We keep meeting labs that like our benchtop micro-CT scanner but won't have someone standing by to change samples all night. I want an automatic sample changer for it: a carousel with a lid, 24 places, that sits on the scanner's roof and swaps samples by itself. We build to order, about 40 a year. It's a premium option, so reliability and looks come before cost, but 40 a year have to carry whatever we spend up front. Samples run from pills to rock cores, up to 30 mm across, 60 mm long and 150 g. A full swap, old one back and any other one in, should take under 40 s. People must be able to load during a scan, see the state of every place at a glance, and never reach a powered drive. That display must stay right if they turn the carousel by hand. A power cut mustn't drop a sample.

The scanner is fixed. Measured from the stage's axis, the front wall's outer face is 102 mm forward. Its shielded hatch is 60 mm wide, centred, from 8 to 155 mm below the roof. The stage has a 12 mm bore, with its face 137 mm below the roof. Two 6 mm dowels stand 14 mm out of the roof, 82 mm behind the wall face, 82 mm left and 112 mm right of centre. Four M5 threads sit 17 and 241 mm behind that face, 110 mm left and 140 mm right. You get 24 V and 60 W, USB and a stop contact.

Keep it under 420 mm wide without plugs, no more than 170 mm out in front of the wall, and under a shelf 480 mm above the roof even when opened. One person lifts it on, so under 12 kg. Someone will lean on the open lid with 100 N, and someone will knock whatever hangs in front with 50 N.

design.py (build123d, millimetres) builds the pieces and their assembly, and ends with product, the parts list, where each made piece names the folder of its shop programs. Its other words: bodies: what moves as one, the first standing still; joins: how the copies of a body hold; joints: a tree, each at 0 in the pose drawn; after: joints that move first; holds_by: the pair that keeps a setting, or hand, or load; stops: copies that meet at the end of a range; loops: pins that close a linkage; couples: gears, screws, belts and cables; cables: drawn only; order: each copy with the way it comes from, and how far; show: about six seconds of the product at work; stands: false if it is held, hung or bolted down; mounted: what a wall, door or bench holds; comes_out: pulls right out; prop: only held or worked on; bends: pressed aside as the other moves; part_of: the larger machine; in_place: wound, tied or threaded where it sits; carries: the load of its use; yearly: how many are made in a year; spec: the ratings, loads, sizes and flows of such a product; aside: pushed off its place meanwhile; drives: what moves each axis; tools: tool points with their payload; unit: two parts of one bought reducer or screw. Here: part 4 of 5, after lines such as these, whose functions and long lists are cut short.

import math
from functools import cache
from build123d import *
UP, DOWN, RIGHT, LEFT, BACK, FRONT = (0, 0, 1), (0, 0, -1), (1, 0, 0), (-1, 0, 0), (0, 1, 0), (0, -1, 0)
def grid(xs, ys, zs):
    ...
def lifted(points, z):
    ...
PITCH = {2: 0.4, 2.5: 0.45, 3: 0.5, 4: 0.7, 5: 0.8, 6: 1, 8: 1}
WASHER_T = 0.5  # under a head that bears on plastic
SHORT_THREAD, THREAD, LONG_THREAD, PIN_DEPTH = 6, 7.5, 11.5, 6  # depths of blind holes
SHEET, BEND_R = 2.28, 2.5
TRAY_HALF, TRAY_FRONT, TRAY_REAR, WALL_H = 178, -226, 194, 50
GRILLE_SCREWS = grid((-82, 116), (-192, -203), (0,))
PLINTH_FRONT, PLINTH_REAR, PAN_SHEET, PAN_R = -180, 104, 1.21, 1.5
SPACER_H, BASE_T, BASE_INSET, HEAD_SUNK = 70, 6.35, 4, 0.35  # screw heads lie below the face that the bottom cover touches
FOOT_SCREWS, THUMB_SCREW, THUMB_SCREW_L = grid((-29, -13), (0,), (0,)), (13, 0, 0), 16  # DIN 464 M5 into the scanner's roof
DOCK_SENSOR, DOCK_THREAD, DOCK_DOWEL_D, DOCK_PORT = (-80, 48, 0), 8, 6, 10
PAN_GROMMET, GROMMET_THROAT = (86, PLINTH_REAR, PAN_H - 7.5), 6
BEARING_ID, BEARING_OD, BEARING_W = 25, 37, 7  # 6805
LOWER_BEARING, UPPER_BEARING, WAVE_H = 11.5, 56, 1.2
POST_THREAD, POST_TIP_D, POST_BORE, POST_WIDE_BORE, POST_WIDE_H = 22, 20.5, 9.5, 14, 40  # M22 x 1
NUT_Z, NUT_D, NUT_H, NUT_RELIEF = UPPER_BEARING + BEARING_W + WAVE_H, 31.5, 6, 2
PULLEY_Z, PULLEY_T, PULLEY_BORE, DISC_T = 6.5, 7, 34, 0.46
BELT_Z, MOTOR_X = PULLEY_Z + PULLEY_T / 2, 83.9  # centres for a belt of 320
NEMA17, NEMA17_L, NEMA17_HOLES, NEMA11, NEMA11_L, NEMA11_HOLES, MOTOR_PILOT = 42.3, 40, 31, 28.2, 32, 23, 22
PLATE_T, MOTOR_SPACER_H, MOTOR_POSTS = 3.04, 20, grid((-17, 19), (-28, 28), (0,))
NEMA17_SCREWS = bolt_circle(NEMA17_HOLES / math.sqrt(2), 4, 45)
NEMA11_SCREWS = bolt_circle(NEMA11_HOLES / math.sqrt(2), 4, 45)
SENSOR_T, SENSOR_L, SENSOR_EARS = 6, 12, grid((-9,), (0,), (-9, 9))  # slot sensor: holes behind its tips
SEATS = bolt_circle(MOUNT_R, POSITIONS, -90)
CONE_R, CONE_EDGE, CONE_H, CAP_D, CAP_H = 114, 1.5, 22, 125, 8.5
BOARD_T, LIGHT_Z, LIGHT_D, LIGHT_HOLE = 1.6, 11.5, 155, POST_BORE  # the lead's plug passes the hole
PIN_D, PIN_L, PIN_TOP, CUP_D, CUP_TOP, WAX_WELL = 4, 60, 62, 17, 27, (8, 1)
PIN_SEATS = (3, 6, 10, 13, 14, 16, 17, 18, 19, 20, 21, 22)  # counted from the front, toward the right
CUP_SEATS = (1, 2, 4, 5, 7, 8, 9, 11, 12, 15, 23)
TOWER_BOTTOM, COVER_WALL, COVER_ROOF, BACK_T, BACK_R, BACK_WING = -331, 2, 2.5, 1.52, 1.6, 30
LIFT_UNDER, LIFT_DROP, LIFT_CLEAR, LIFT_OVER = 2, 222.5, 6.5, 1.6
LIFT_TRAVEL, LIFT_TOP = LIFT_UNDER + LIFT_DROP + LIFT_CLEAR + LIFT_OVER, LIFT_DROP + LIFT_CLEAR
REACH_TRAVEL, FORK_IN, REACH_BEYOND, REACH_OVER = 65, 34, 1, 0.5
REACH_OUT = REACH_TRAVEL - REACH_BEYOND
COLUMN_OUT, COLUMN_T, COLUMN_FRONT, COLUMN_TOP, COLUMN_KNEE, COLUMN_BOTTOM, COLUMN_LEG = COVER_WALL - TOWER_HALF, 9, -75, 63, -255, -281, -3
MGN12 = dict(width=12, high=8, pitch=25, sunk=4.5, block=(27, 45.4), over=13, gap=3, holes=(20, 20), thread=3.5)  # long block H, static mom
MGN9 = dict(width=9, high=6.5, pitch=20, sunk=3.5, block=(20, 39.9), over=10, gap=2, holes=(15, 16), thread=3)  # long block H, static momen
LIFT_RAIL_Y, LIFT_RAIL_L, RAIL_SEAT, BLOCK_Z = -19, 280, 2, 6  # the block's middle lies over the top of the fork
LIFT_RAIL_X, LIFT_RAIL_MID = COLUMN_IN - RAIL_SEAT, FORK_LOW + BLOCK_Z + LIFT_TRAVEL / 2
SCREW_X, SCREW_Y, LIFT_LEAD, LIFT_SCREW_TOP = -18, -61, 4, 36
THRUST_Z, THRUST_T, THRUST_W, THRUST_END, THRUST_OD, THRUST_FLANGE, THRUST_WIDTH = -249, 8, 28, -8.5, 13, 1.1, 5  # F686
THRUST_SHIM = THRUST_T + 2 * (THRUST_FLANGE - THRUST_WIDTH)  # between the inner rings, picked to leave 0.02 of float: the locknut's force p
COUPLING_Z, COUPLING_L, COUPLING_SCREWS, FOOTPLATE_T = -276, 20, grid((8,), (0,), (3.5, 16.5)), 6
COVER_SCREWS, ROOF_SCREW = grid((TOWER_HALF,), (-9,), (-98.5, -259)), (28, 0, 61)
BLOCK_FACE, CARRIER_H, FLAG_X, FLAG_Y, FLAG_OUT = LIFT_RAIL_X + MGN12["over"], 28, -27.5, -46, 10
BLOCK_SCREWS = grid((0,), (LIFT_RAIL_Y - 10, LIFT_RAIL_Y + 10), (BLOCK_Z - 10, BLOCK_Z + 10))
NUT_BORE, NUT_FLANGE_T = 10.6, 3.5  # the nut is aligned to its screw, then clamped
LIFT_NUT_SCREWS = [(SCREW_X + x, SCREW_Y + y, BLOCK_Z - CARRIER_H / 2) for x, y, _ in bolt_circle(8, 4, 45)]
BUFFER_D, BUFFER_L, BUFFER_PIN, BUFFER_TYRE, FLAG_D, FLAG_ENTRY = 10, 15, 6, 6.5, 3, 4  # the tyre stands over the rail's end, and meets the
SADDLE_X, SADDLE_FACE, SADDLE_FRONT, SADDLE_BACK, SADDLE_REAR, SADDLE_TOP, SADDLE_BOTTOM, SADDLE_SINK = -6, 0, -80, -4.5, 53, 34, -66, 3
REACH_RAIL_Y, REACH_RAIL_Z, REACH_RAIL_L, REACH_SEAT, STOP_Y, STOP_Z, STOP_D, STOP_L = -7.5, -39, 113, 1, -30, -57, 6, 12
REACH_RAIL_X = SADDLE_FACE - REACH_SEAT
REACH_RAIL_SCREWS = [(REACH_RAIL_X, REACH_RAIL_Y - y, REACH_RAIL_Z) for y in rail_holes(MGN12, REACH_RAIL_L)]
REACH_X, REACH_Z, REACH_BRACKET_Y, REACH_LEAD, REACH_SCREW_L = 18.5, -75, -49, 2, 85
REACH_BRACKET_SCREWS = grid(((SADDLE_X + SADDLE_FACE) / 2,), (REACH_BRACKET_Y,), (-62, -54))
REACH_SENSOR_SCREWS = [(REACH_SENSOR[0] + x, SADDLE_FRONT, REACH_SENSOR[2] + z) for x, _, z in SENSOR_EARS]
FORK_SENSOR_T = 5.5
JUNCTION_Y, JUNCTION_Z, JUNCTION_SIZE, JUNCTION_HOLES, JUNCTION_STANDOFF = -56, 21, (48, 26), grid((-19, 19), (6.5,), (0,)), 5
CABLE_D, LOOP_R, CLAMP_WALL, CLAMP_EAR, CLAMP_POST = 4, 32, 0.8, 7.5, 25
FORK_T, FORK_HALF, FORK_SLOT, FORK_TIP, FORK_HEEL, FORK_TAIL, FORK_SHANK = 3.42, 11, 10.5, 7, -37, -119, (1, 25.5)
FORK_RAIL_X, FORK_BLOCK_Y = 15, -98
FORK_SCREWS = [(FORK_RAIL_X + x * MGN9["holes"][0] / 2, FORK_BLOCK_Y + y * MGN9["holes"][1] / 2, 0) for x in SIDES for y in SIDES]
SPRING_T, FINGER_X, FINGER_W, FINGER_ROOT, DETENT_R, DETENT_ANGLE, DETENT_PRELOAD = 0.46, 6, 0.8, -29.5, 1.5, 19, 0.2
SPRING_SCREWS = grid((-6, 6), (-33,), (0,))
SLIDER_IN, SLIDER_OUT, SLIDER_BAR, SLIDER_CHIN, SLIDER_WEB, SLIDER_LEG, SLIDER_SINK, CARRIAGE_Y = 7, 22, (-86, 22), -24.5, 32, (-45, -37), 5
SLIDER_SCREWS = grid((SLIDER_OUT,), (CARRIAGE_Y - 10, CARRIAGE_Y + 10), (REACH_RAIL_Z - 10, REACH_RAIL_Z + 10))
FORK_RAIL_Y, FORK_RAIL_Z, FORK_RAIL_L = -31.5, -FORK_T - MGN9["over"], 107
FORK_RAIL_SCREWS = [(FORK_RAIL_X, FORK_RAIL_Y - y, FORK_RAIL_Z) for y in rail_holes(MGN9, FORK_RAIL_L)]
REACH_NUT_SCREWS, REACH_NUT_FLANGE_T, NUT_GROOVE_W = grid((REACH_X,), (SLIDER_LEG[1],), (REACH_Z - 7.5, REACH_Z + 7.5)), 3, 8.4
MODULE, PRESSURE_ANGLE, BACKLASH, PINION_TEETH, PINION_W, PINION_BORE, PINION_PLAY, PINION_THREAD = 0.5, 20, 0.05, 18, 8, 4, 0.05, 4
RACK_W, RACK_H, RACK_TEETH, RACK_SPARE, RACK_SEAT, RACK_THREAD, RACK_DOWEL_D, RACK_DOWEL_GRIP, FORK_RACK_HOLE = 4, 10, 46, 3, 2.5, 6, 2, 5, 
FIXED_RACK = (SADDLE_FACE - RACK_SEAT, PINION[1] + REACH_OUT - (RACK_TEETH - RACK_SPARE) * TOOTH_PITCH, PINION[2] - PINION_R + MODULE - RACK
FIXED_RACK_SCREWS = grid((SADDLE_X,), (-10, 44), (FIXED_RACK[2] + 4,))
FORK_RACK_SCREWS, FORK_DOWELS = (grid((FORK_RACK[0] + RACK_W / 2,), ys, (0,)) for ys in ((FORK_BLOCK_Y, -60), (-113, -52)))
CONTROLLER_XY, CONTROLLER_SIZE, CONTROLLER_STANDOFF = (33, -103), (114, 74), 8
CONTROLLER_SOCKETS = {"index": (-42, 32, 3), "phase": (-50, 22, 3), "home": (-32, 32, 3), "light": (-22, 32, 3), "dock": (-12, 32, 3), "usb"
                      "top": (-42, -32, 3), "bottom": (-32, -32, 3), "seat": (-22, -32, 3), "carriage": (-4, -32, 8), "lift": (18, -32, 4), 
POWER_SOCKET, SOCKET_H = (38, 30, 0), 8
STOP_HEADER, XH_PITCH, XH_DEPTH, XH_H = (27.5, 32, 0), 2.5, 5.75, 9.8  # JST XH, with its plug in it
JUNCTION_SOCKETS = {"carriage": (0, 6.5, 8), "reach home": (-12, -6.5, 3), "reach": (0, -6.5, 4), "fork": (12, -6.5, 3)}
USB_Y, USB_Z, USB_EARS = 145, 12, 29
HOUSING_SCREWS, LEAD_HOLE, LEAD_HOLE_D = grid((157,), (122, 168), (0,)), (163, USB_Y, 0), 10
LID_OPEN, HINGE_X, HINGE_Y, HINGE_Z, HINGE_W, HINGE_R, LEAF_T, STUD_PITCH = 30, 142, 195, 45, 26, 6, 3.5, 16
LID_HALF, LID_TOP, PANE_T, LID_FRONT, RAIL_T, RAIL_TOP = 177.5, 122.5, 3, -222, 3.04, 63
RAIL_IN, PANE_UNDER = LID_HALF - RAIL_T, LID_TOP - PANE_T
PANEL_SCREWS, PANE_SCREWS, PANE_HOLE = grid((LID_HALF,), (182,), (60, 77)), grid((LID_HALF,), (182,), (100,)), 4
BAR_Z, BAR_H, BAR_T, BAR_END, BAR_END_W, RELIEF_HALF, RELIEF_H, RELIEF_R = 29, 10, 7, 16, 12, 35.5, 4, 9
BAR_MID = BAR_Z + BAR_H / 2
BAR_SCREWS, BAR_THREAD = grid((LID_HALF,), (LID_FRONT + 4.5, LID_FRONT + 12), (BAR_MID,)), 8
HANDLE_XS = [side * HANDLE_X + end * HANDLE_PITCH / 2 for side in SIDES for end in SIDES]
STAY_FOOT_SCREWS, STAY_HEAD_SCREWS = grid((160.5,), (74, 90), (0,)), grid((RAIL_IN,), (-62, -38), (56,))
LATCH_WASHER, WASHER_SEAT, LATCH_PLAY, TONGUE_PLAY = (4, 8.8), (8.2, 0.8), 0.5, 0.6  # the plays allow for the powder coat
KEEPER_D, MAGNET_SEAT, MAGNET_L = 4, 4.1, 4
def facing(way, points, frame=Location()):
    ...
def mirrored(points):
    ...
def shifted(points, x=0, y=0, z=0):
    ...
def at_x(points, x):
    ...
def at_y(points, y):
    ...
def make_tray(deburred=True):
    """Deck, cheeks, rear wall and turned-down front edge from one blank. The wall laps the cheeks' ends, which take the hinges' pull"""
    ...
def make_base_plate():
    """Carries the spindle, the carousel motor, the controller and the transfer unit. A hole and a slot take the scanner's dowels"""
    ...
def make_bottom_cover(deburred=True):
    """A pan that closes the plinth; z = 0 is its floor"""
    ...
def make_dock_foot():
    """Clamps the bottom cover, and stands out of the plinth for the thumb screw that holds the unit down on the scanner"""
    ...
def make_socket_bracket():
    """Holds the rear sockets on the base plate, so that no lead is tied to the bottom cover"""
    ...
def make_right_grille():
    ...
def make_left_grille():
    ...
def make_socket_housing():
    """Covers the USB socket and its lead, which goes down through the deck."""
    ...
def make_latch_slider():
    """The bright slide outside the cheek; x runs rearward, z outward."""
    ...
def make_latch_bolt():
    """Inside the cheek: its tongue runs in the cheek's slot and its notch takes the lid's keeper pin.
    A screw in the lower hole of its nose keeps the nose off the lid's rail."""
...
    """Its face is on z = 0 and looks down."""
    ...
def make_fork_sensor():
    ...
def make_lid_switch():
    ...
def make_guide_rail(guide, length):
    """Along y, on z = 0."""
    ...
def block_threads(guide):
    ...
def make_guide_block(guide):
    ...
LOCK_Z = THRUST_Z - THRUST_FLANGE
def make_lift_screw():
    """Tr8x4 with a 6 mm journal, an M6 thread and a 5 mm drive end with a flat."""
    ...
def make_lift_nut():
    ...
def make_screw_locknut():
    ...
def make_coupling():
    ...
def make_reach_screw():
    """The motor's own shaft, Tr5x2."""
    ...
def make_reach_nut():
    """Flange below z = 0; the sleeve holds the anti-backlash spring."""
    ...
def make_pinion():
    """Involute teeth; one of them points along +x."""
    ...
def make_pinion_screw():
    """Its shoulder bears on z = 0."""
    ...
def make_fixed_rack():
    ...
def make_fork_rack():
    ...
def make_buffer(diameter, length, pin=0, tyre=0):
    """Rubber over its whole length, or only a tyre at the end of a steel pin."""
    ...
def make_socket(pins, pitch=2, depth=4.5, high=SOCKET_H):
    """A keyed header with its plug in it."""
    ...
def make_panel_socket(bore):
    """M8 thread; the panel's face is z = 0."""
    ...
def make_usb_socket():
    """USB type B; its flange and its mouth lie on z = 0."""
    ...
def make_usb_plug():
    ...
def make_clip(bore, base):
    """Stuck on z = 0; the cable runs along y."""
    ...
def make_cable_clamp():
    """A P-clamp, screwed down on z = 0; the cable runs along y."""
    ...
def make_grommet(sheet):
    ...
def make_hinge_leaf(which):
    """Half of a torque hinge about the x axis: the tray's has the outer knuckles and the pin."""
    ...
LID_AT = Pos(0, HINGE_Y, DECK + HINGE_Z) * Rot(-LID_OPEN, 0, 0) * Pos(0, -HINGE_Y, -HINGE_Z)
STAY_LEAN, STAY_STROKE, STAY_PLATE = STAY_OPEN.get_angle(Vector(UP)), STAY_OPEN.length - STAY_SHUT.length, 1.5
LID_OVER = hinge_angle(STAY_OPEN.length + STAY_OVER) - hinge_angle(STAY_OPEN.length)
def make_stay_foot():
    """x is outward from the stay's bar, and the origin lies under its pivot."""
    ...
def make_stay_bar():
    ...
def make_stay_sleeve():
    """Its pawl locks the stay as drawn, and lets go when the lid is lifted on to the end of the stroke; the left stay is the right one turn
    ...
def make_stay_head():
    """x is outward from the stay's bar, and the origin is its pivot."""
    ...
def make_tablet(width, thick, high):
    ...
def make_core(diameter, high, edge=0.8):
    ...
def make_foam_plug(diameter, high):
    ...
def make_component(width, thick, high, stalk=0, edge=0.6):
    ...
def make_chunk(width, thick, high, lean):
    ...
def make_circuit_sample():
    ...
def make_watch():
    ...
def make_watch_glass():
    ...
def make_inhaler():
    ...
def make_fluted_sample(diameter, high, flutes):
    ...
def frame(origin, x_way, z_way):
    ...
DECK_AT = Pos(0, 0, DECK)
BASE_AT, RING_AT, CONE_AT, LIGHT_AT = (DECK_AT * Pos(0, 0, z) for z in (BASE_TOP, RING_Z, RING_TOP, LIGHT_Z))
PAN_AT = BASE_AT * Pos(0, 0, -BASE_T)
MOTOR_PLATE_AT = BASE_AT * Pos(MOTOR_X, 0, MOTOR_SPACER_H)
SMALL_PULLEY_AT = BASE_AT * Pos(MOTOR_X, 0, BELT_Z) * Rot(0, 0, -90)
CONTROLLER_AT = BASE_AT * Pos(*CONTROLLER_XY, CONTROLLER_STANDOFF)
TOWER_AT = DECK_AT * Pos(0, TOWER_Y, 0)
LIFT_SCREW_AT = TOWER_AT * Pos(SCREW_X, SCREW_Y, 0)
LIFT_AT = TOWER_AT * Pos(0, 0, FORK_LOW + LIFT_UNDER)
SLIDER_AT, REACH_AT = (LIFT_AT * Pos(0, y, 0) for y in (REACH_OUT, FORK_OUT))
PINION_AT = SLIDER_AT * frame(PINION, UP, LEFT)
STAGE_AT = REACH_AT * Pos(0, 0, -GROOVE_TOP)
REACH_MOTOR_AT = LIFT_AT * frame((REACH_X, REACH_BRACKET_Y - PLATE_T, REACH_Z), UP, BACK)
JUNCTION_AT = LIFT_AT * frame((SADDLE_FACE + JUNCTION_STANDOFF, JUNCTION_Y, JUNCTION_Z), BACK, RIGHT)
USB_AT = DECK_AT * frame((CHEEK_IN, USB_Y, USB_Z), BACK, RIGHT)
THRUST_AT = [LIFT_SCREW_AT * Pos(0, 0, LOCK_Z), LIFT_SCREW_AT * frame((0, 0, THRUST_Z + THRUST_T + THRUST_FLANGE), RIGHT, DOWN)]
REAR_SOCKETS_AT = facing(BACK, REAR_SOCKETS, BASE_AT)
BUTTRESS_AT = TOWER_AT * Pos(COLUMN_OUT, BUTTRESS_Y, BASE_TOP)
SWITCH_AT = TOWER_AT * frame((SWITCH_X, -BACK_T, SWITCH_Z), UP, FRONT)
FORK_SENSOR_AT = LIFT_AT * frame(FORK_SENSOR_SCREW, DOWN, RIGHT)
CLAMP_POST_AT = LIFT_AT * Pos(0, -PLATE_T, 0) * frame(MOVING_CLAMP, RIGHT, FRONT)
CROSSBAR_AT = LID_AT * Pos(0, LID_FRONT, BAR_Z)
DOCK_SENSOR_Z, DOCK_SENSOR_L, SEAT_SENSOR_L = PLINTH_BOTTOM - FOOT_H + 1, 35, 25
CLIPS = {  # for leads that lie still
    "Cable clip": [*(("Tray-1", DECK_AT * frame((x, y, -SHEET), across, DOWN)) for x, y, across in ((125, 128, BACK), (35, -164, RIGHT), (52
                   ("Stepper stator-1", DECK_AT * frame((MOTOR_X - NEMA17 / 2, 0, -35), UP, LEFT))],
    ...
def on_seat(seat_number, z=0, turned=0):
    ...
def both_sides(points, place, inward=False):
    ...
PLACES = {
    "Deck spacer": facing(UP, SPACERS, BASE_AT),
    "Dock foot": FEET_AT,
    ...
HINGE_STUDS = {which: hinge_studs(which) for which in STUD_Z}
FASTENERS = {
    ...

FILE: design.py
    "Back clinch nut": ("CLINCH M3", facing(LEFT, shifted(COVER_SCREWS, -COVER_WALL - BACK_T), TOWER_AT)),
    "Cover insert": ("INSERT M3x4", facing(BACK, at_y([ROOF_SCREW], -BACK_T), TOWER_AT)),
    "Cover screw": ("ISO7380 M3x8", both_sides(shifted(COVER_SCREWS, PAN_SHEET), TOWER_AT) + facing(BACK, [ROOF_SCREW], TOWER_AT)),
    "Flag pin": ("ISO2338 3x16", facing(DOWN, [(FLAG_X, FLAG_Y, CARRIER_LOW + PIN_DEPTH)], LIFT_AT) + facing(UP, [(FLAG_X, FLAG_Y, CARRIER_HIGH - PIN_DEPTH)], LIFT_AT)),
    "Lift nut screw": ("ISO7380 M3x10", facing(DOWN, shifted(LIFT_NUT_SCREWS, z=-NUT_FLANGE_T), LIFT_AT)),
    "Saddle screw": ("ISO4762 M3x20", facing(RIGHT, at_x(BLOCK_SCREWS, SADDLE_FACE - SADDLE_SINK), LIFT_AT)),
    "Reach rail screw": ("ISO4762 M3x8", facing(RIGHT, shifted(REACH_RAIL_SCREWS, MGN12["high"] - MGN12["sunk"]), LIFT_AT)),
    "Fork rail screw": ("ISO4762 M3x8", facing(UP, shifted(FORK_RAIL_SCREWS, z=MGN9["high"] - MGN9["sunk"]), SLIDER_AT)),
    "Fixed rack screw": ("ISO7380 M2.5x6", facing(LEFT, FIXED_RACK_SCREWS, LIFT_AT)),
    "Fork rack screw": ("ISO4762 M2x8", facing(UP, FORK_RACK_SCREWS, REACH_AT)),
    "Reach motor screw": ("ISO7380 M2.5x6", facing(UP, lifted(NEMA11_SCREWS, PLATE_T), REACH_MOTOR_AT)),
    "Reach plate screw": ("ISO7380 M3x8", facing(FRONT, shifted(REACH_BRACKET_SCREWS, y=-PLATE_T), LIFT_AT)),
    "Reach sensor screw": ("ISO7380 M3x10", facing(FRONT, shifted(REACH_SENSOR_SCREWS, y=-SENSOR_T), LIFT_AT)),
    "Junction screw": ("ISO7380 M3x5", facing(UP, lifted(JUNCTION_HOLES, BOARD_T), JUNCTION_AT)),
    "Slider screw": ("ISO4762 M3x8", facing(RIGHT, shifted(SLIDER_SCREWS, -SLIDER_SINK), SLIDER_AT)),
    "Reach nut screw": ("ISO4762 M2.5x8", facing(BACK, shifted(REACH_NUT_SCREWS, y=REACH_NUT_FLANGE_T), SLIDER_AT)),
    "Fork screw": ("ISO7380 M3x6", facing(UP, FORK_SCREWS, REACH_AT)),
    "Spring screw": ("ISO4762 M2x3", facing(DOWN, lifted(SPRING_SCREWS, -FORK_T - SPRING_T), REACH_AT)),
    "Fork sensor screw": ("ISO4762 M2x8", [FORK_SENSOR_AT * Pos(0, 0, FORK_SENSOR_T)]),
    "Panel stud": ("STUD M3x10", facing(BACK, HINGE_STUDS["lid"], LID_AT)),
    "Panel nut": ("ISO10511 M3", facing(BACK, at_y(HINGE_STUDS["lid"], TRAY_REAR + LEAF_T), LID_AT)),
    "Panel clinch nut": ("CLINCH M3", both_sides(at_x(PANEL_SCREWS + PANE_SCREWS, RAIL_IN - SHEET), LID_AT, inward=True)),
    "Panel screw": ("ISO7380 M3x8", both_sides(PANEL_SCREWS, LID_AT)),
    "Pane washer": ("NYLON M3", both_sides(PANE_SCREWS, LID_AT)),
    "Pane screw": ("ISO7380 M3x8", both_sides(shifted(PANE_SCREWS, WASHER_T), LID_AT)),
    "Crossbar screw": ("ISO7380 M3x10", both_sides(BAR_SCREWS, LID_AT)),
    "Handle screw": ("ISO7380 M4x20", facing(BACK, grid(HANDLE_XS, (LID_FRONT + BAR_T,), (BAR_MID,)), LID_AT)),
    "Keeper pin": ("ISO2338 4x8", both_sides([KEEPER], LID_AT, inward=True)),
    "Lid magnet": (f"MAGNET 4x{MAGNET_L}", facing(UP, shifted([MAGNET], z=-MAGNET_L), CROSSBAR_AT)),
    "Stay foot screw": ("ISO7380 M3x6", facing(UP, lifted(mirrored(STAY_FOOT_SCREWS), STAY_PLATE), DECK_AT)),
    "Rail clinch nut": ("CLINCH M3", both_sides(at_x(STAY_HEAD_SCREWS, LID_HALF), LID_AT)),
    "Stay head screw": ("ISO7380 M3x6", both_sides(shifted(STAY_HEAD_SCREWS, -STAY_PLATE), LID_AT, inward=True)),
}


def many(name, piece):
    return [at * piece for at in PLACES[name]]


def fasteners(name):
    size, places = FASTENERS[name]
    return [at * standard(size) for at in places]


if __name__ == "__main__":
    assembly = Compound(children=[
        DECK_AT * make_tray(),  # Tray-1
        BASE_AT * make_base_plate(),  # Base plate-1
        PAN_AT * make_bottom_cover(),  # Bottom cover-1
        *many("Deck spacer", make_hex_spacer(4, SPACER_H)),  # Deck spacer
        *many("Dock foot", make_dock_foot()),  # Dock foot
        *many("Thumb screw", make_thumb_screw()),  # Thumb screw
        BASE_AT * make_socket_bracket(),  # Socket bracket-1
        DECK_AT * make_right_grille(),  # Right grille-1
        DECK_AT * make_left_grille(),  # Left grille-1
        DECK_AT * make_socket_housing(),  # Socket housing-1
        *many("Latch slider", make_latch_slider()),  # Latch slider
        *many("Latch bolt", make_latch_bolt()),  # Latch bolt
        *many("Latch spring", make_bearing_ring(5, 8, WASHER_SEAT[1] + LATCH_PLAY)),  # Latch spring
        BASE_AT * make_post(),  # Post-1
        *many("Spindle bearing inner", make_bearing_ring(BEARING_ID, 28.8, BEARING_W)),  # Spindle bearing inner
        *many("Spindle bearing outer", make_bearing_ring(29.2, BEARING_OD, BEARING_W)),  # Spindle bearing outer
        BASE_AT * Pos(0, 0, LOWER_BEARING + BEARING_W) * make_outer_spacer(),  # Outer spacer-1
        BASE_AT * Pos(0, 0, LOWER_BEARING + BEARING_W) * make_inner_spacer(),  # Inner spacer-1
        BASE_AT * Pos(0, 0, NUT_Z - WAVE_H) * make_bearing_ring(BEARING_ID + 0.2, 28.6, WAVE_H),  # Wave spring-1
        BASE_AT * Pos(0, 0, NUT_Z) * make_locknut(),  # Locknut-1
        BASE_AT * make_hub(),  # Hub-1
        BASE_AT * Pos(0, 0, PULLEY_Z) * make_large_pulley(),  # Large pulley-1
        BASE_AT * Pos(0, 0, PULLEY_Z + PULLEY_T) * make_slit_disc(),  # Slit disc-1
        BASE_AT * Pos(0, 0, BELT_Z) * make_belt(),  # Belt-1
        SMALL_PULLEY_AT * make_small_pulley(),  # Small pulley-1
        MOTOR_PLATE_AT * make_carousel_motor_plate(),  # Carousel motor plate-1
        *many("Motor spacer", make_hex_spacer(3, MOTOR_SPACER_H, 6)),  # Motor spacer
        *many("Stepper stator", make_stepper_stator(NEMA17, NEMA17_L, NEMA17_SCREWS, 3)),  # Stepper stator
        *many("Stepper rotor", make_stepper_rotor()),  # Stepper rotor
        *many("Sensor bracket", make_sensor_bracket()),  # Sensor bracket
        *many("Slot sensor", make_slot_sensor()),  # Slot sensor
        DECK_AT * Pos(DOCK_SENSOR) * Pos(0, 0, DOCK_SENSOR_Z) * make_barrel_sensor(8, DOCK_SENSOR_L),  # Dock sensor-1
        DECK_AT * frame(SEATS[0], RIGHT, DOWN) * make_barrel_sensor(6, SEAT_SENSOR_L),  # Seat sensor-1
        SWITCH_AT * make_lid_switch(),  # Lid switch-1
        CONTROLLER_AT * make_controller(),  # Controller-1
        *many("Controller spacer", make_hex_spacer(3, CONTROLLER_STANDOFF, 6)),  # Controller spacer
        *many("Socket 2", make_socket(2)),  # Socket 2
        *many("Socket 3", make_socket(3)),  # Socket 3
        *many("Socket 4", make_socket(4)),  # Socket 4
        *many("Socket 5", make_socket(5)),  # Socket 5
        *many("Socket 6", make_socket(6)),  # Socket 6
        *many("Socket 8", make_socket(8)),  # Socket 8
        CONTROLLER_AT * Pos(POWER_SOCKET) * Pos(0, 0, BOARD_T) * make_socket(2, 2.6, 8.5, 13),  # Power header-1
        CONTROLLER_AT * Pos(STOP_HEADER) * Pos(0, 0, BOARD_T) * make_socket(2, XH_PITCH, XH_DEPTH, XH_H),  # Stop header-1
        REAR_SOCKETS_AT[0] * make_panel_socket(5.6),  # Power jack-1
        REAR_SOCKETS_AT[1] * make_panel_socket(5),  # Stop socket-1
        USB_AT * make_usb_socket(),  # USB socket-1
        USB_AT * make_usb_plug(),  # USB plug-1
        DECK_AT * Pos(LEAD_HOLE) * make_grommet(SHEET),  # Deck grommet-1
        PAN_AT * frame(PAN_GROMMET, RIGHT, BACK) * make_grommet(PAN_SHEET),  # Cover grommet-1
        *many("Cable clip", make_clip(7, 16)),  # Cable clip
        *many("Lead clip", make_clip(4, 8)),  # Lead clip
        *many("Cable clamp", make_cable_clamp()),  # Cable clamp
        CLAMP_POST_AT * make_hex_spacer(3, CLAMP_POST, 6),  # Clamp post-1
        RING_AT * make_ring(),  # Ring-1
        CONE_AT * make_diffuser(),  # Diffuser-1
        *many("Light fin", make_light_fin()),  # Light fin
        CONE_AT * Pos(0, 0, CONE_H) * make_centre_cap(),  # Centre cap-1
        LIGHT_AT * make_light_board(),  # Light board-1
        LIGHT_AT * Pos(0, 0, BOARD_T) * make_baffle(),  # Baffle-1
        *many("Pin mount", make_pin_mount()),  # Pin mount
        *many("Cup mount", make_cup_mount()),  # Cup mount
        STAGE_AT * make_stage_adapter(),  # Stage adapter-1
        TOWER_AT * make_transfer_cover(),  # Transfer cover-1
        TOWER_AT * make_tower_back(),  # Tower back-1
        TOWER_AT * make_shaft_guard(),  # Shaft guard-1
        TOWER_AT * make_column(),  # Column-1
        BUTTRESS_AT * make_buttress(),  # Buttress-1
        TOWER_AT * Pos(0, 0, COLUMN_BOTTOM) * make_lift_motor_plate(),  # Lift motor plate-1
        LIFT_SCREW_AT * Pos(0, 0, THRUST_Z) * make_bearing_block(),  # Bearing block-1
        *many("Thrust bearing inner", make_bearing_ring(6, 8.2, THRUST_WIDTH)),  # Thrust bearing inner
        *many("Thrust bearing outer", make_bearing_ring(8.6, THRUST_OD, THRUST_WIDTH, THRUST_FLANGE)),  # Thrust bearing outer
        THRUST_AT[0] * Pos(0, 0, THRUST_WIDTH) * make_bearing_ring(6, 8, THRUST_SHIM),  # Thrust shim-1
        LIFT_SCREW_AT * make_lift_screw(),  # Lift screw-1
        LIFT_SCREW_AT * Pos(0, 0, LOCK_Z) * make_screw_locknut(),  # Lift locknut-1
        LIFT_SCREW_AT * Pos(0, 0, COUPLING_Z) * make_coupling(),  # Coupling-1
        TOWER_AT * frame((LIFT_RAIL_X, LIFT_RAIL_Y, LIFT_RAIL_MID), BACK, RIGHT) * make_guide_rail(MGN12, LIFT_RAIL_L),  # Lift rail-1
        *many("Lift buffer", make_buffer(BUFFER_D, BUFFER_L, BUFFER_PIN, BUFFER_TYRE)),  # Lift buffer
        LIFT_AT * frame((LIFT_RAIL_X, LIFT_RAIL_Y, BLOCK_Z), BACK, RIGHT) * make_guide_block(MGN12),  # Lift block-1
        LIFT_AT * Pos(SCREW_X, SCREW_Y, CARRIER_LOW) * make_lift_nut(),  # Lift nut-1
        LIFT_AT * make_carrier(),  # Carrier-1
        LIFT_AT * make_saddle(),  # Saddle-1
        JUNCTION_AT * make_junction_board(),  # Junction board-1
        *many("Junction spacer", make_hex_spacer(3, JUNCTION_STANDOFF, 6)),  # Junction spacer
        LIFT_AT * frame((REACH_RAIL_X, REACH_RAIL_Y, REACH_RAIL_Z), DOWN, RIGHT) * make_guide_rail(MGN12, REACH_RAIL_L),  # Reach rail-1
        LIFT_AT * make_fixed_rack(),  # Fixed rack-1
        LIFT_AT * frame((REACH_X, REACH_BRACKET_Y, REACH_Z), RIGHT, FRONT) * make_reach_motor_plate(),  # Reach motor plate-1
        REACH_MOTOR_AT * make_stepper_stator(NEMA11, NEMA11_L, NEMA11_SCREWS, 2.5),  # Reach stator-1
        REACH_MOTOR_AT * make_reach_screw(),  # Reach screw-1
        SLIDER_AT * frame((REACH_X, SLIDER_LEG[1], REACH_Z), RIGHT, FRONT) * make_reach_nut(),  # Reach nut-1
        SLIDER_AT * frame((REACH_RAIL_X, CARRIAGE_Y, REACH_RAIL_Z), DOWN, RIGHT) * make_guide_block(MGN12),  # Reach block-1
        SLIDER_AT * make_slider(),  # Slider-1
        SLIDER_AT * frame(SLIDER_BUFFER, UP, LEFT) * make_buffer(STOP_D, STOP_L),  # Reach buffer-1
        PINION_AT * Pos(0, 0, PINION_PLAY) * make_pinion(),  # Reach pinion-1
        PINION_AT * make_pinion_screw(),  # Pinion screw-1
        SLIDER_AT * Pos(FORK_RAIL_X, FORK_RAIL_Y, FORK_RAIL_Z) * make_guide_rail(MGN9, FORK_RAIL_L),  # Fork rail-1
        REACH_AT * Pos(FORK_RAIL_X, FORK_BLOCK_Y, FORK_RAIL_Z) * make_guide_block(MGN9),  # Fork block-1
        REACH_AT * make_fork_rack(),  # Fork rack-1
        REACH_AT * make_fork(),  # Fork-1
        REACH_AT * Pos(0, 0, -FORK_T) * make_fork_spring(),  # Fork spring-1
        FORK_SENSOR_AT * make_fork_sensor(),  # Fork sensor-1
        LID_AT * make_lid_panel(),  # Lid panel-1
        *many("Lid rail", make_lid_rail()),  # Lid rail
        CROSSBAR_AT * make_crossbar(),  # Crossbar-1
        *many("Handle", make_handle()),  # Handle
        LID_AT * Pos(0, 0, PANE_UNDER) * make_top_pane(),  # Top pane-1
        *many("Side pane", make_side_pane()),  # Side pane
        LID_AT * frame((0, LID_FRONT, 0), RIGHT, FRONT) * make_front_pane(),  # Front pane-1
        *many("Hinge base", make_hinge_leaf("tray")),  # Hinge base
        *many("Hinge leaf", make_hinge_leaf("lid")),  # Hinge leaf
        *many("Stay foot", make_stay_foot()),  # Stay foot
        *many("Stay bar", make_stay_bar()),  # Stay bar
        *many("Stay sleeve", make_stay_sleeve()),  # Stay sleeve
        *many("Stay head", make_stay_head()),  # Stay head
        on_seat(1, CUP_TOP) * make_fluted_sample(12.5, 15, 16),  # Brass pinion-1
        on_seat(2, CUP_TOP) * make_foam_plug(16, 20),  # Foam plug-1
        on_seat(3, PIN_TOP) * make_component(10.5, 9, 9.5),  # Foam cube-1
        on_seat(4, CUP_TOP) * make_chunk(14, 11, 28, 0),  # Carbon chunk-1
        on_seat(5, CUP_TOP) * make_chunk(17, 12, 25, -3),  # Ore chunk-1
        on_seat(6, PIN_TOP) * make_component(7.7, 4, 11.5),  # Ceramic chip-1
        on_seat(7, CUP_TOP) * make_core(17, 32),  # Tuff core-1
        *many("Rock core", make_core(26.5, 27.5)),  # Rock core
        on_seat(9, CUP_TOP) * make_fluted_sample(30, 8, 24),  # Inhaler grip-1
        on_seat(9, CUP_TOP + 8) * make_inhaler(),  # Inhaler-1
        on_seat(10, PIN_TOP) * make_component(8, 6, 14),  # Plug body-1
        on_seat(11, CUP_TOP, 28) * make_watch(),  # Watch-1
        on_seat(11, CUP_TOP, 28) * make_watch_glass(),  # Watch glass-1
        on_seat(12, CUP_TOP, -20) * make_component(15, 1, 16),  # Memory card-1
        on_seat(13, PIN_TOP, 30) * make_component(5, 3.5, 8.5, 2),  # Film capacitor-1
        on_seat(14, PIN_TOP, -15) * make_component(9, 4.5, 9.5, 5.5),  # Trimmer-1
        on_seat(15, CUP_TOP) * make_circuit_sample(),  # Circuit sample-1
        on_seat(16, PIN_TOP) * make_component(5, 3, 7, 4, 2),  # Bead capacitor-1
        on_seat(17, PIN_TOP) * make_component(4.8, 9, 13, 4, 2.2),  # Disc capacitor-1
        on_seat(18, PIN_TOP) * make_tablet(9, 6, 19),  # Cream caplet-1
        on_seat(19, PIN_TOP) * make_tablet(7.5, 5, 16.5),  # White caplet-1
        on_seat(20, PIN_TOP) * make_tablet(16.5, 7, 9.5),  # Orange tablet-1
        on_seat(21, PIN_TOP) * make_tablet(11, 5.5, 17.5),  # Beige tablet-1
        on_seat(22, PIN_TOP) * make_tablet(9.6, 6, 6),  # Green tablet-1
        on_seat(23, CUP_TOP) * make_chunk(11, 9, 15, -1),  # Tooth-1
        *fasteners("Tab dowel"),  # Tab dowel
        *fasteners("Post screw"),  # Post screw
        *fasteners("Tab screw"),  # Tab screw
        *fasteners("Spacer screw"),  # Spacer screw
        *fasteners("Buttress foot screw"),  # Buttress foot screw
        *fasteners("Buttress screw"),  # Buttress screw
        *fasteners("Foot screw"),  # Foot screw
        *fasteners("Deck stud"),  # Deck stud
        *fasteners("Wall stud"),  # Wall stud
        *fasteners("Wall nut"),  # Wall nut
        *fasteners("Lid switch stud"),  # Lid switch stud
        *fasteners("Lid switch nut"),  # Lid switch nut
        *fasteners("Deck clinch nut"),  # Deck clinch nut
        *fasteners("Seat clinch nut"),  # Seat clinch nut
        *fasteners("Seat sensor nut"),  # Seat sensor nut
        *fasteners("Dock sensor nut"),  # Dock sensor nut
        *fasteners("Socket nut"),  # Socket nut
        *fasteners("Socket bracket screw"),  # Socket bracket screw
        *fasteners("Grille insert"),  # Grille insert
        *fasteners("Grille screw"),  # Grille screw
        *fasteners("Housing screw"),  # Housing screw
        *fasteners("USB screw"),  # USB screw
        *fasteners("Latch washer"),  # Latch washer
        *fasteners("Latch screw"),  # Latch screw
        *fasteners("Steady screw"),  # Steady screw
        *fasteners("Pulley screw"),  # Pulley screw
        *fasteners("Pulley set screw"),  # Pulley set screw
        *fasteners("Coupling set screw"),  # Coupling set screw
        *fasteners("Carousel motor screw"),  # Carousel motor screw
        *fasteners("Motor plate screw"),  # Motor plate screw
        *fasteners("Disc sensor screw"),  # Disc sensor screw
        *fasteners("Bracket screw"),  # Bracket screw
        *fasteners("Controller screw"),  # Controller screw
        *fasteners("Ring dowel"),  # Ring dowel
        *fasteners("Ring screw"),  # Ring screw
        *fasteners("Diffuser pin"),  # Diffuser pin
        *fasteners("Cap washer"),  # Cap washer
        *fasteners("Cap screw"),  # Cap screw
        *fasteners("Light board screw"),  # Light board screw
        *fasteners("Baffle screw"),  # Baffle screw
        *fasteners("Mount pin"),  # Mount pin
        *fasteners("Lift rail screw"),  # Lift rail screw
        *fasteners("Bearing block screw"),  # Bearing block screw
        *fasteners("Bearing block dowel"),  # Bearing block dowel
        *fasteners("Column foot dowel"),  # Column foot dowel
        *fasteners("Saddle dowel"),  # Saddle dowel
        *fasteners("Fork dowel"),  # Fork dowel
        *fasteners("Reach flag"),  # Reach flag
        *fasteners("Clamp stud"),  # Clamp stud
        *fasteners("Clamp nut"),  # Clamp nut
        *fasteners("Clamp screw"),  # Clamp screw
        *fasteners("Limit sensor screw"),  # Limit sensor screw
        *fasteners("Lift motor screw"),  # Lift motor screw
        *fasteners("Column foot screw"),  # Column foot screw
        *fasteners("Back screw"),  # Back screw
        *fasteners("Back clinch nut"),  # Back clinch nut
        *fasteners("Cover insert"),  # Cover insert
        *fasteners("Cover screw"),  # Cover screw
        *fasteners("Flag pin"),  # Flag pin
        *fasteners("Lift nut screw"),  # Lift nut screw
        *fasteners("Saddle screw"),  # Saddle screw
        *fasteners("Reach rail screw"),  # Reach rail screw
        *fasteners("Fork rail screw"),  # Fork rail screw
        *fasteners("Fixed rack screw"),  # Fixed rack screw
        *fasteners("Fork rack screw"),  # Fork rack screw
        *fasteners("Reach motor screw"),  # Reach motor screw
        *fasteners("Reach plate screw"),  # Reach plate screw
        *fasteners("Reach sensor screw"),  # Reach sensor screw
        *fasteners("Junction screw"),  # Junction screw
        *fasteners("Slider screw"),  # Slider screw
        *fasteners("Reach nut screw"),  # Reach nut screw
        *fasteners("Fork screw"),  # Fork screw
        *fasteners("Spring screw"),  # Spring screw
        *fasteners("Fork sensor screw"),  # Fork sensor screw
        *fasteners("Panel stud"),  # Panel stud
        *fasteners("Panel nut"),  # Panel nut
        *fasteners("Panel clinch nut"),  # Panel clinch nut
        *fasteners("Panel screw"),  # Panel screw
        *fasteners("Pane washer"),  # Pane washer
        *fasteners("Pane screw"),  # Pane screw
        *fasteners("Crossbar screw"),  # Crossbar screw
        *fasteners("Handle screw"),  # Handle screw
        *fasteners("Keeper pin"),  # Keeper pin
        *fasteners("Lid magnet"),  # Lid magnet
        *fasteners("Stay foot screw"),  # Stay foot screw
        *fasteners("Rail clinch nut"),  # Rail clinch nut
        *fasteners("Stay head screw"),  # Stay head screw
    ])


# ---------------------------------------------------------------- the product

def every(*names):
    """All copies of these pieces."""
    return [f"{name}-{k + 1}" for name in names for k in range(len(PLACES[name] if name in PLACES else FASTENERS[name][1] if name in FASTENERS else [0]))]


def world(place, point=(0, 0, 0)):
    return [round(v, 3) for v in (place * Pos(point)).position]


def pointing(place, way=UP):
    return [round(v, 4) for v in (place * Pos(way)).position - place.position]


def made(name, material, finish, **more):
    return {name: {"folder": name.lower().replace(" ", "_"), "material": material, "finish": finish, **more}}


def bought(name, sold_as, finish, material, grams, **more):
    return {name: {"bought": sold_as, "finish": finish, "material": material, "grams": grams, **more}}

def threads(size, points, depth, way=DOWN, male=False):
    return [{"male": male, "d": size, "pitch": PITCH[size], "from": list(p), "to": list(Vector(p) + Vector(way) * depth)} for p in points]


def spacer_threads(size, length, stud=0):
    return threads(size, [(0, 0, length)], min(length - 0.5, 3 * size)) + (threads(size, [(0, 0, 0)], stud, male=True) if stud else threads(size, [(0, 0, 0)], 3 * size, UP))


def put(names, way, travel, **more):
    return {"put": [names] if isinstance(names, str) else names, "from": list(way), "travel": travel, **more}


def along(names, *path):
    return {"put": [names] if isinstance(names, str) else names, "path": [list(move) for move in path]}


def fit(name, which=slice(None), sign=1, travel=None, **more):
    """Steps that put these fasteners in along their axes."""
    size, places = FASTENERS[name]
    length = float(size.split("x")[1]) if "x" in size and "M8x1" not in size else 8
    ways = {}
    for copy, at in list(zip(every(name), places))[which]:
        ways.setdefault(tuple(pointing(at, (0, 0, sign))), []).append(copy)
    return [put(copies, way, travel or length + 2, **more) for way, copies in ways.items()]


def group(name, first, *steps):
    return {"group": name, "steps": [{"put": [first] if isinstance(first, str) else first}, *steps]}


def joined(how, host, *names):
    return [[copy, host, how] for copy in every(*names)]


def clips(host):
    """The clips that are stuck on this copy, and their places."""
    return [(copy, at) for name in CLIPS for copy, (on_copy, at) in zip(every(name), CLIPS[name]) if on_copy == host]


def stick(host):
    return [put(copy, pointing(at), 10) for copy, at in clips(host)]


def on(body, place, *points):
    return [(body, Vector(world(place, point))) for point in points]


def lead(diameter, finish, leaves, arrives, *stretches):
    """A cable through these points, which leaves and arrives in these directions."""
    stops = [stop for stretch in stretches for stop in stretch]
    ways = [leaves, *(((b - a).normalized() + (c - b).normalized()).normalized() for (_, a), (_, b), (_, c) in zip(stops, stops[1:], stops[2:])), arrives]
    return {"d": diameter, "finish": finish, "through": [[body, list(point), [round(v, 3) for v in way]] for (body, point), way in zip(stops, ways)]}


def header(name):
    return on("frame", CONTROLLER_AT, (*CONTROLLER_SOCKETS[name][:2], BOARD_T + SOCKET_H))


def junction(name):
    return on("lift", JUNCTION_AT, (*JUNCTION_SOCKETS[name][:2], BOARD_T + SOCKET_H))


def deck(*points):
    return on("frame", DECK_AT, *points)


def tower(*points):
    return on("frame", TOWER_AT, *points)


def socket_copies(table, place):
    return [f"Socket {pins}-{1 + [world(at) for at in PLACES[f'Socket {pins}']].index(world(place, (x, y, BOARD_T)))}" for x, y, pins in table.values()]


AL, AL_SHEET, STAINLESS, STAINLESS_SHEET = "aluminium 6061-T6", "aluminium 5052-H32", "stainless steel 303", "stainless steel 304"
BLACK, BLACK_PLASTIC, SATIN, BRIGHT, GREY_LEAD, BLACK_LEAD = "#232325 paint", "#232325 plastic", "aluminium", "stainless steel", "#c4c4bc plastic", "black rubber"
BLACK_SCREWS = ("Grille screw", "Crossbar screw", "Panel screw", "Pane screw", "Cover screw", "Back screw", "Handle screw", "Latch washer", "Latch screw", "Steady screw", "USB screw", "Wall stud", "Panel stud", "Rail clinch nut")
BRIGHT_PARTS = ("Stay foot screw", "Stay head screw", "Mount pin", "Lid switch stud", "Lid switch nut")
STEPPER = "NEMA 17 stepper motor 42 x 40, 1.8 deg, 0.4 N m, 1.2 A, 24 V"
REACH_MOTOR = "NEMA 11 stepper motor 28 x 32, 0.06 N m, 0.67 A, 24 V, with lead screw Tr5x2 and anti-backlash nut"
LIFT_SCREW, LIFT_GUIDE = "lead screw Tr8x4 x 301 with machined end and polymer nut", f"linear guide MGN12H with wipers, rail {LIFT_RAIL_L}"
REACH_GUIDE, FORK_GUIDE, RACK = f"linear guide MGN12H, rail {REACH_RAIL_L}", f"linear guide MGN9H, rail {FORK_RAIL_L}", f"gear rack, module {MODULE}, {RACK_W} x {RACK_H}, {RACK_TEETH} teeth"
STAY, HINGE = "self-locking telescopic lid stay, stroke 42 to the lock and 3 more to release", "torque hinge 26 x 44, 2.5 N m"
CONTROLLER_HEADERS = socket_copies(CONTROLLER_SOCKETS, CONTROLLER_AT) + every("Stop header", "Power header")
JUNCTION_HEADERS, LIGHT_HEADER = socket_copies(JUNCTION_SOCKETS, JUNCTION_AT), every("Socket 3")[-1]
CARRIED_MOUNT, SEATED_CUPS = every("Cup mount")[-1], every("Cup mount")[:-1]
# Each sample stands on its mount in a dab of soft wax, and is picked off by hand: seat, colour, grams
SAMPLES = {"Brass pinion": (1, "brass", 14), "Foam plug": (2, BRIGHT, 4), "Foam cube": (3, "#8a877c plastic", 1), "Carbon chunk": (4, "#1d1d1f plastic", 4),
           "Ore chunk": (5, "#2a2f2c plastic", 8), "Ceramic chip": (6, "#8f7663 plastic", 1), "Tuff core": (7, "#b9a4a8 plastic", 13), "Rock core": (8, "#75684d plastic", 35),
           "Inhaler grip": (9, "#5e3f35 plastic", 5), "Plug body": (10, "#d6dade plastic", 1), "Watch": (11, "stainless steel", 35), "Memory card": (12, "#262628 plastic", 0.5),
           "Film capacitor": (13, "#b3243a plastic", 0.3), "Trimmer": (14, "#1f50b4 plastic", 0.7), "Circuit sample": (15, "#27485e plastic", 1.2), "Bead capacitor": (16, "#2f8ad8 plastic", 0.2),
           "Disc capacitor": (17, "#24401f plastic", 0.8), "Cream caplet": (18, "#e8d9ac plastic", 1), "White caplet": (19, "#f2f2f2 plastic", 0.6), "Orange tablet": (20, "#eeb45c plastic", 1),
           "Beige tablet": (21, "#bda27c plastic", 1), "Green tablet": (22, "#94b872 plastic", 0.3), "Tooth": (23, "#e9e6d6 plastic", 2)}
MOUNT_ON = {**dict(zip(PIN_SEATS, every("Mount pin"))), **dict(zip(CUP_SEATS, SEATED_CUPS))}
LID_UP = pointing(LID_AT)
STAY_SLEEVES, HANDS = every("Stay sleeve"), ("right", "left")
CLEAR_OF_SEAT = {"lift": LIFT_CLEAR}
LIFT_RANGE, REACH_RANGE, LID_RANGE = [-LIFT_UNDER, LIFT_TRAVEL - LIFT_UNDER], [-REACH_BEYOND, REACH_OUT], [-round(LID_OVER, 2), LID_OPEN]

product = {
    "name": "Micro-CT sample changer, 24 positions",
    "yearly": 40,
    "part_of": "benchtop micro-CT scanner",
    "stands": False,
    # The scanner's two dowels locate the unit on its roof, and four thumb screws hold it down. The guard lies before the scanner's front wall, and the fork
    # reaches in through the scanner's own shielded hatch. Off the scanner, with the fork drawn back, the thumb screws hold the unit on its own stand, which isn't drawn
    "mounted": every("Dock foot", "Stage adapter"),
    "pieces": {
        **made("Tray", AL_SHEET, BLACK), **made("Base plate", AL, "black anodised aluminium", threads=threads(8, [DOCK_SENSOR], BASE_T)), **made("Bottom cover", AL_SHEET, BLACK), **made("Dock foot", AL, SATIN),
        **made("Socket bracket", AL_SHEET, SATIN),
        **made("Right grille", "ASA", BLACK_PLASTIC), **made("Left grille", "ASA", BLACK_PLASTIC), **made("Socket housing", "ASA", "#333336 plastic"),
        **made("Latch slider", AL, SATIN), **made("Latch bolt", "acetal (POM)", BLACK_PLASTIC),
        **made("Post", STAINLESS, BRIGHT, threads=[{"male": True, "d": POST_THREAD, "pitch": 1, "from": [0, 0, NUT_Z + NUT_RELIEF], "to": [0, 0, NUT_Z + NUT_H + 2]}]),
        **made("Locknut", "brass C360", "brass", threads=[{"male": False, "d": POST_THREAD, "pitch": 1, "from": [0, 0, 0], "to": [0, 0, NUT_H]}]),
        **made("Hub", AL, SATIN), **made("Outer spacer", AL, SATIN), **made("Inner spacer", AL, SATIN), **made("Large pulley", AL, SATIN), **made("Slit disc", STAINLESS_SHEET, BRIGHT),
        **made("Sensor bracket", AL, SATIN), **made("Carousel motor plate", AL_SHEET, SATIN),
        **made("Ring", AL, SATIN), **made("Diffuser", "acrylic", "white plastic"), **made("Light fin", "acrylic", "clear"), **made("Centre cap", AL, SATIN), **made("Baffle", "ASA", BLACK_PLASTIC),
        **made("Pin mount", STAINLESS, BRIGHT), **made("Cup mount", AL, SATIN), **made("Stage adapter", STAINLESS, BRIGHT),
        **made("Transfer cover", "ASA", BLACK), **made("Tower back", AL_SHEET, BLACK), **made("Column", AL, SATIN), **made("Buttress", AL, SATIN), **made("Lift motor plate", AL, SATIN),
        **made("Bearing block", AL, SATIN), **made("Carrier", AL, SATIN), **made("Saddle", AL, SATIN), **made("Reach motor plate", AL_SHEET, SATIN), **made("Slider", AL, SATIN),
        **made("Fork", "aluminium 7075-T6", SATIN), **made("Fork spring", "stainless spring steel 301", BRIGHT, flexible=True),
        **made("Controller", "FR4", "green"), **made("Junction board", "FR4", "green"), **made("Light board", "FR4", "green"),
        **made("Lid panel", AL_SHEET, BLACK), **made("Lid rail", AL, BLACK), **made("Crossbar", AL, BLACK), **made("Handle", AL, SATIN),
        **made("Top pane", "acrylic", "clear"), **made("Side pane", "acrylic", "clear"), **made("Front pane", "acrylic", "clear"), **made("Shaft guard", AL_SHEET, BLACK),
        "Spindle bearing inner": {"bought": "BEARING 6805"}, "Spindle bearing outer": {"bought": "BEARING 6805"}, "Power jack": {"bought": "JACK 5.5x2.1"},
        **bought("Thrust bearing inner", "flanged ball bearing F686ZZ", BRIGHT, "steel", 0.9), **bought("Thrust bearing outer", "flanged ball bearing F686ZZ", BRIGHT, "steel", 2.1),
        **bought("Thrust shim", "shim washer 6 x 8 x 0.2", BRIGHT, "spring steel", 0.03),
        **bought("Thumb screw", "knurled thumb screw DIN 464 M5x16", BRIGHT, "stainless steel", 17, hosted=True, threads=threads(5, [(0, 0, 0)], THUMB_SCREW_L, male=True)),
        **bought("Wave spring", "shim-end wave spring 25 x 29, free height 2.5, 40 N at 1.2", BRIGHT, "spring steel", 0.5),
        **bought("Latch spring", "shim-end wave spring 5 x 8, free height 2.8, 25 N at 1.3", BRIGHT, "spring steel", 0.1),
        **bought("Belt", "toothed belt GT2, 320 x 6", BLACK_LEAD, "rubber CR", 2.5),
        **bought("Small pulley", "toothed pulley GT2, 20 teeth, bore 5", SATIN, "aluminium", 5, threads=threads(3, [(8, 0, 6.5)], 5.5, LEFT)),
        **bought("Stepper stator", STEPPER, "blackened steel", "steel", 225, threads=threads(3, NEMA17_SCREWS, 4.5)), **bought("Stepper rotor", STEPPER, BRIGHT, "steel", 55),
        **bought("Reach stator", REACH_MOTOR, "blackened steel", "steel", 90, threads=threads(2.5, NEMA11_SCREWS, 4.5)), **bought("Reach screw", REACH_MOTOR, BRIGHT, "stainless steel", 30),
        **bought("Reach nut", REACH_MOTOR, "#d9cfa8 plastic", "acetal (POM)", 1.5),
        **bought("Lift screw", LIFT_SCREW, BRIGHT, "stainless steel", 93, threads=threads(6, [(0, 0, LOCK_Z + 1)], 6.5, male=True)), **bought("Lift nut", LIFT_SCREW, "#d9cfa8 plastic", "acetal (POM)", 2),
        **bought("Lift locknut", "bearing locknut M6 with nylon patch", "blackened steel", "steel", 2, threads=threads(6, [(0, 0, 0)], 5)),
        **bought("Coupling", "beam coupling 16 x 20, bores 5 and 5", SATIN, "aluminium", 9, threads=threads(3, COUPLING_SCREWS, 5.5, LEFT)),
        **bought("Lift rail", LIFT_GUIDE, BRIGHT, "hardened steel", 180),
        **bought("Lift block", LIFT_GUIDE, BRIGHT, "hardened steel", 54, threads=threads(3, block_threads(MGN12), MGN12["thread"])),
        **bought("Reach rail", REACH_GUIDE, BRIGHT, "hardened steel", 73),
        **bought("Reach block", REACH_GUIDE, BRIGHT, "hardened steel", 54, threads=threads(3, block_threads(MGN12), MGN12["thread"])),
        **bought("Fork rail", FORK_GUIDE, BRIGHT, "hardened steel", 41),
        **bought("Fork block", FORK_GUIDE, BRIGHT, "hardened steel", 26, threads=threads(3, block_threads(MGN9), MGN9["thread"])),
        **bought("Fixed rack", f"{RACK}, tapped from the side", BRIGHT, "stainless steel", 21, threads=threads(2.5, at_x(FIXED_RACK_SCREWS, FIXED_RACK[0]), RACK_W, RIGHT)),
        **bought("Fork rack", f"{RACK}, tapped and reamed in its back", BRIGHT, "stainless steel", 21, threads=threads(2, lifted(FORK_RACK_SCREWS, -FORK_T), RACK_THREAD)),
        **bought("Reach pinion", f"spur gear, module {MODULE}, {PINION_TEETH} teeth, {PINION_W} wide, bore {PINION_BORE}", "brass", "brass", 3.4),
        **bought("Pinion screw", "precision shoulder screw 4 x 8, thread M3", BRIGHT, "stainless steel", 1.5, threads=threads(3, [(0, 0, 0)], PINION_THREAD, male=True)),
        **bought("Lift buffer", "steel stop pin 6 x 15 with a rubber tyre 10 across, 90 Shore A, on an M3 stud", BLACK_LEAD, "rubber NBR", 4, threads=threads(3, [(0, 0, 0)], 5, male=True)),
        **bought("Reach buffer", "rubber-sleeved stop pin 6 x 12 on an M3 stud", BLACK_LEAD, "rubber NR", 1.5, threads=threads(3, [(0, 0, 0)], 5, male=True)),
        **bought("Deck spacer", "hexagon spacer M4 x 70", SATIN, "aluminium", 7, threads=spacer_threads(4, SPACER_H)),
        **bought("Motor spacer", "hexagon spacer M3 x 20 with stud", "brass", "brass", 4, threads=spacer_threads(3, MOTOR_SPACER_H, 6)),
        **bought("Clamp post", "hexagon spacer M3 x 25 with stud", "brass", "brass", 5, threads=spacer_threads(3, CLAMP_POST, 6)),
        **bought("Controller spacer", "hexagon spacer M3 x 8 with stud", "brass", "brass", 1.6, threads=spacer_threads(3, CONTROLLER_STANDOFF, 6)),
        **bought("Junction spacer", "hexagon spacer M3 x 5 with stud", "brass", "brass", 1.1, threads=spacer_threads(3, JUNCTION_STANDOFF, 6)),
        **bought("Slot sensor", "optical slot sensor, gap 6, 5 V, NPN, with lead", BLACK_PLASTIC, "PBT", 3),
        **bought("Dock sensor", "inductive proximity sensor M8 x 1, 5 V, NPN", BRIGHT, "stainless steel", 9, threads=threads(8, [(0, 0, 0)], DOCK_SENSOR_L - 4, UP, True)),
        **bought("Seat sensor", "diffuse optical sensor M6, 5 V, NPN", BRIGHT, "stainless steel", 5, threads=threads(6, [(0, 0, 0)], SEAT_SENSOR_L - 4, UP, True)),
        **bought("Fork sensor", "optical sensor with background suppression 5.5 x 5.5 x 19, spot 3, range 50, 5 V, NPN", "#d8a418 plastic", "PBT", 1.5),
        **bought("Lid switch", "reed switch in a flat case, 24 V 0.5 A, closes at 1.5 mT and opens at 1 mT", BLACK_PLASTIC, "PBT", 2),
        **{k: v for pins in (2, 3, 4, 5, 6, 8) for k, v in bought(f"Socket {pins}", f"JST PH header with keyed plug, {pins} pins, 2 A", "white plastic", "PA6", 0.1 * pins).items()},
        **bought("Power header", "JST VH header with keyed plug, 2 pins, 10 A", "white plastic", "PA6", 1.5),
        **bought("Stop header", "JST XH header with keyed plug, 2 pins, 3 A", "white plastic", "PA6", 0.4),
        **bought("Stop socket", "M8 panel connector, 3 pins, 24 V 3 A", BRIGHT, "brass", 4, threads=threads(8, [(0, 0, 0)], 8, male=True)),
        **bought("USB socket", "USB type B panel socket with lead", BLACK_PLASTIC, "PBT", 6, threads=threads(3, grid((-USB_EARS / 2, USB_EARS / 2), (0,), (0,)), 3)),
        **bought("USB plug", "USB type B plug, moulded on its cable", GREY_LEAD, "PVC", 9),
        **bought("Deck grommet", "rubber grommet for a 10 mm hole in 2.3 mm sheet", BLACK_LEAD, "rubber EPDM", 0.4),
        **bought("Cover grommet", "split rubber grommet for a 10 mm hole in 1.2 mm sheet", BLACK_LEAD, "rubber EPDM", 0.3),
        **bought("Cable clip", "self-adhesive cable clip 7", BLACK_PLASTIC, "PA6", 0.5), **bought("Lead clip", "self-adhesive cable clip 4", BLACK_PLASTIC, "PA6", 0.3),
        **bought("Cable clamp", "P-clamp for a 4 mm cable and an M3 screw", BLACK_PLASTIC, "PA6", 0.3),
        **bought("Hinge base", HINGE, BLACK_PLASTIC, "zinc", 18), **bought("Hinge leaf", HINGE, BLACK_PLASTIC, "zinc", 18),
        **{k: v for name, grams in (("Stay foot", 11), ("Stay bar", 29), ("Stay sleeve", 48), ("Stay head", 11)) for k, v in bought(name, STAY, BRIGHT, "stainless steel", grams).items()},
        **{name: {"bought": size, **({"finish": "blackened steel"} if name in BLACK_SCREWS else {"finish": BRIGHT} if name in BRIGHT_PARTS else {})} for name, (size, _) in FASTENERS.items()},
        **{name: {"bought": f"sample: {name.lower().removesuffix(' grip').removesuffix(' glass')}", "prop": True, "finish": finish, "grams": grams}
           for name, (_, finish, grams) in {**SAMPLES, "Inhaler": (9, "#eeeef2 plastic", 18), "Watch glass": (11, "#1c2024 plastic", 2)}.items()},
    },
    "bodies": {
        "frame": every("Base plate", "Tray"),
        "carousel": every("Hub", "Spindle bearing outer", "Outer spacer", "Large pulley", "Slit disc", "Pulley screw", "Ring", "Ring dowel", "Ring screw", "Diffuser", "Diffuser pin", "Light fin",
                          "Centre cap", "Cap washer", "Cap screw", "Pin mount", "Mount pin", "Inhaler", "Watch glass") + SEATED_CUPS + [f"{name}-1" for name in SAMPLES],
        "carousel rotor": ["Stepper rotor-1", "Small pulley-1", "Pulley set screw-1"],
        "lift rotor": every("Lift screw", "Lift locknut", "Coupling", "Coupling set screw", "Thrust bearing inner", "Thrust shim") + ["Stepper rotor-2"],
        "lift": every("Lift block", "Lift nut", "Lift nut screw", "Carrier", "Flag pin", "Saddle", "Saddle screw", "Reach rail", "Reach rail screw", "Reach motor plate", "Reach plate screw", "Reach stator",
                      "Reach motor screw", "Reach sensor screw", "Junction board", "Junction spacer", "Junction screw", "Saddle dowel", "Fork sensor", "Fork sensor screw", "Clamp post", "Clamp screw",
                      "Fixed rack", "Fixed rack screw") + ["Slot sensor-6", "Cable clamp-2", "Clamp nut-2"] + JUNCTION_HEADERS,
        "reach rotor": ["Reach screw-1"],
        "reach": every("Reach block", "Slider", "Slider screw", "Reach nut", "Reach nut screw", "Reach buffer", "Reach flag", "Pinion screw", "Fork rail", "Fork rail screw"),
        "pinion": ["Reach pinion-1"],
        "fork": every("Fork block", "Fork", "Fork screw", "Fork rack", "Fork dowel", "Fork rack screw", "Fork spring", "Spring screw"),
        "mount": [CARRIED_MOUNT, "Rock core-2"],  # any of the 24 mounts can be the carried one
        "lid": every("Lid panel", "Lid rail", "Crossbar", "Handle", "Top pane", "Side pane", "Front pane", "Hinge leaf", "Stay head", "Panel stud", "Panel nut", "Panel clinch nut", "Panel screw", "Pane washer",
                     "Pane screw", "Crossbar screw", "Handle screw", "Keeper pin", "Lid magnet", "Rail clinch nut", "Stay head screw"),
        **{f"{hand} stay bar": [f"Stay bar-{k + 1}"] for k, hand in enumerate(HANDS)},
        **{f"{hand} stay sleeve": [sleeve] for hand, sleeve in zip(HANDS, STAY_SLEEVES)},
        **{f"{hand} latch": [f"{name}-{k + 1}" for name in ("Latch slider", "Latch bolt", "Latch spring", "Steady screw")] + every("Latch screw")[2 * k:2 * k + 2] + every("Latch washer")[3 * k:3 * k + 3]
           for k, hand in enumerate(HANDS)},
    },
    "joins": [
        # Studs and clinch nuts are swaged into the bare sheet, before its powder coat, and the inserts are melted in
        *joined("press", "Base plate-1", "Tab dowel"), *joined("press", "Tray-1", "Deck stud", "Wall stud", "Deck clinch nut", "Seat clinch nut"),
        *joined("press", "Lid panel-1", "Panel stud", "Panel clinch nut"), *joined("press", "Tower back-1", "Back clinch nut", "Lid switch stud", "Clamp stud"), *joined("press", "Transfer cover-1", "Cover insert"),
        *[[insert, "Left grille-1" if x < 0 else "Right grille-1", "press"] for insert, (x, _, _) in zip(every("Grille insert"), GRILLE_SCREWS)],
        *joined("press", "Hub-1", "Ring dowel"), *joined("press", "Ring-1", "Diffuser pin"), *joined("press", "Carrier-1", "Flag pin", "Saddle dowel"), *joined("press", "Fork rack-1", "Fork dowel"),
        *joined("press", "Bearing block-1", "Thrust bearing outer", "Bearing block dowel"), *joined("press", "Lift motor plate-1", "Column foot dowel"), *joined("press", "Slider-1", "Reach flag"),
        *[[pin, mount, "press"] for pin, mount in zip(every("Mount pin", "Keeper pin"), every("Pin mount", "Lid rail"))],
        *[[nut, every("Lid rail")[k // 2], "press"] for k, nut in enumerate(every("Rail clinch nut"))],
        ["Lid magnet-1", "Crossbar-1", "glue"], *[[copy, host, "glue"] for name in CLIPS for copy, (host, _) in zip(every(name), CLIPS[name])],
        ["USB plug-1", "USB socket-1", "press"],  # the socket's spring tongues hold the plug
        # Cast acrylic, annealed before and after: the panes by solvent cement on routed edges, the fins by a solvent-free adhesive
        *joined("glue", "Diffuser-1", "Light fin"), *joined("glue", "Top pane-1", "Side pane", "Front pane"), *joined("glue", "Front pane-1", "Side pane"),
        *[[copy, board, "solder"] for board, copies in (("Controller-1", CONTROLLER_HEADERS), ("Junction board-1", JUNCTION_HEADERS), ("Light board-1", [LIGHT_HEADER])) for copy in copies],
        *[[piece, "Ring-1", "rests"] for piece in every("Diffuser", "Pin mount") + SEATED_CUPS],
        # Wax holds each sample on its mount
        *[[f"{name}-1", MOUNT_ON[seat_number], "rests"] for name, (seat_number, _, _) in SAMPLES.items()],
        ["Rock core-2", CARRIED_MOUNT, "rests"],
    ],
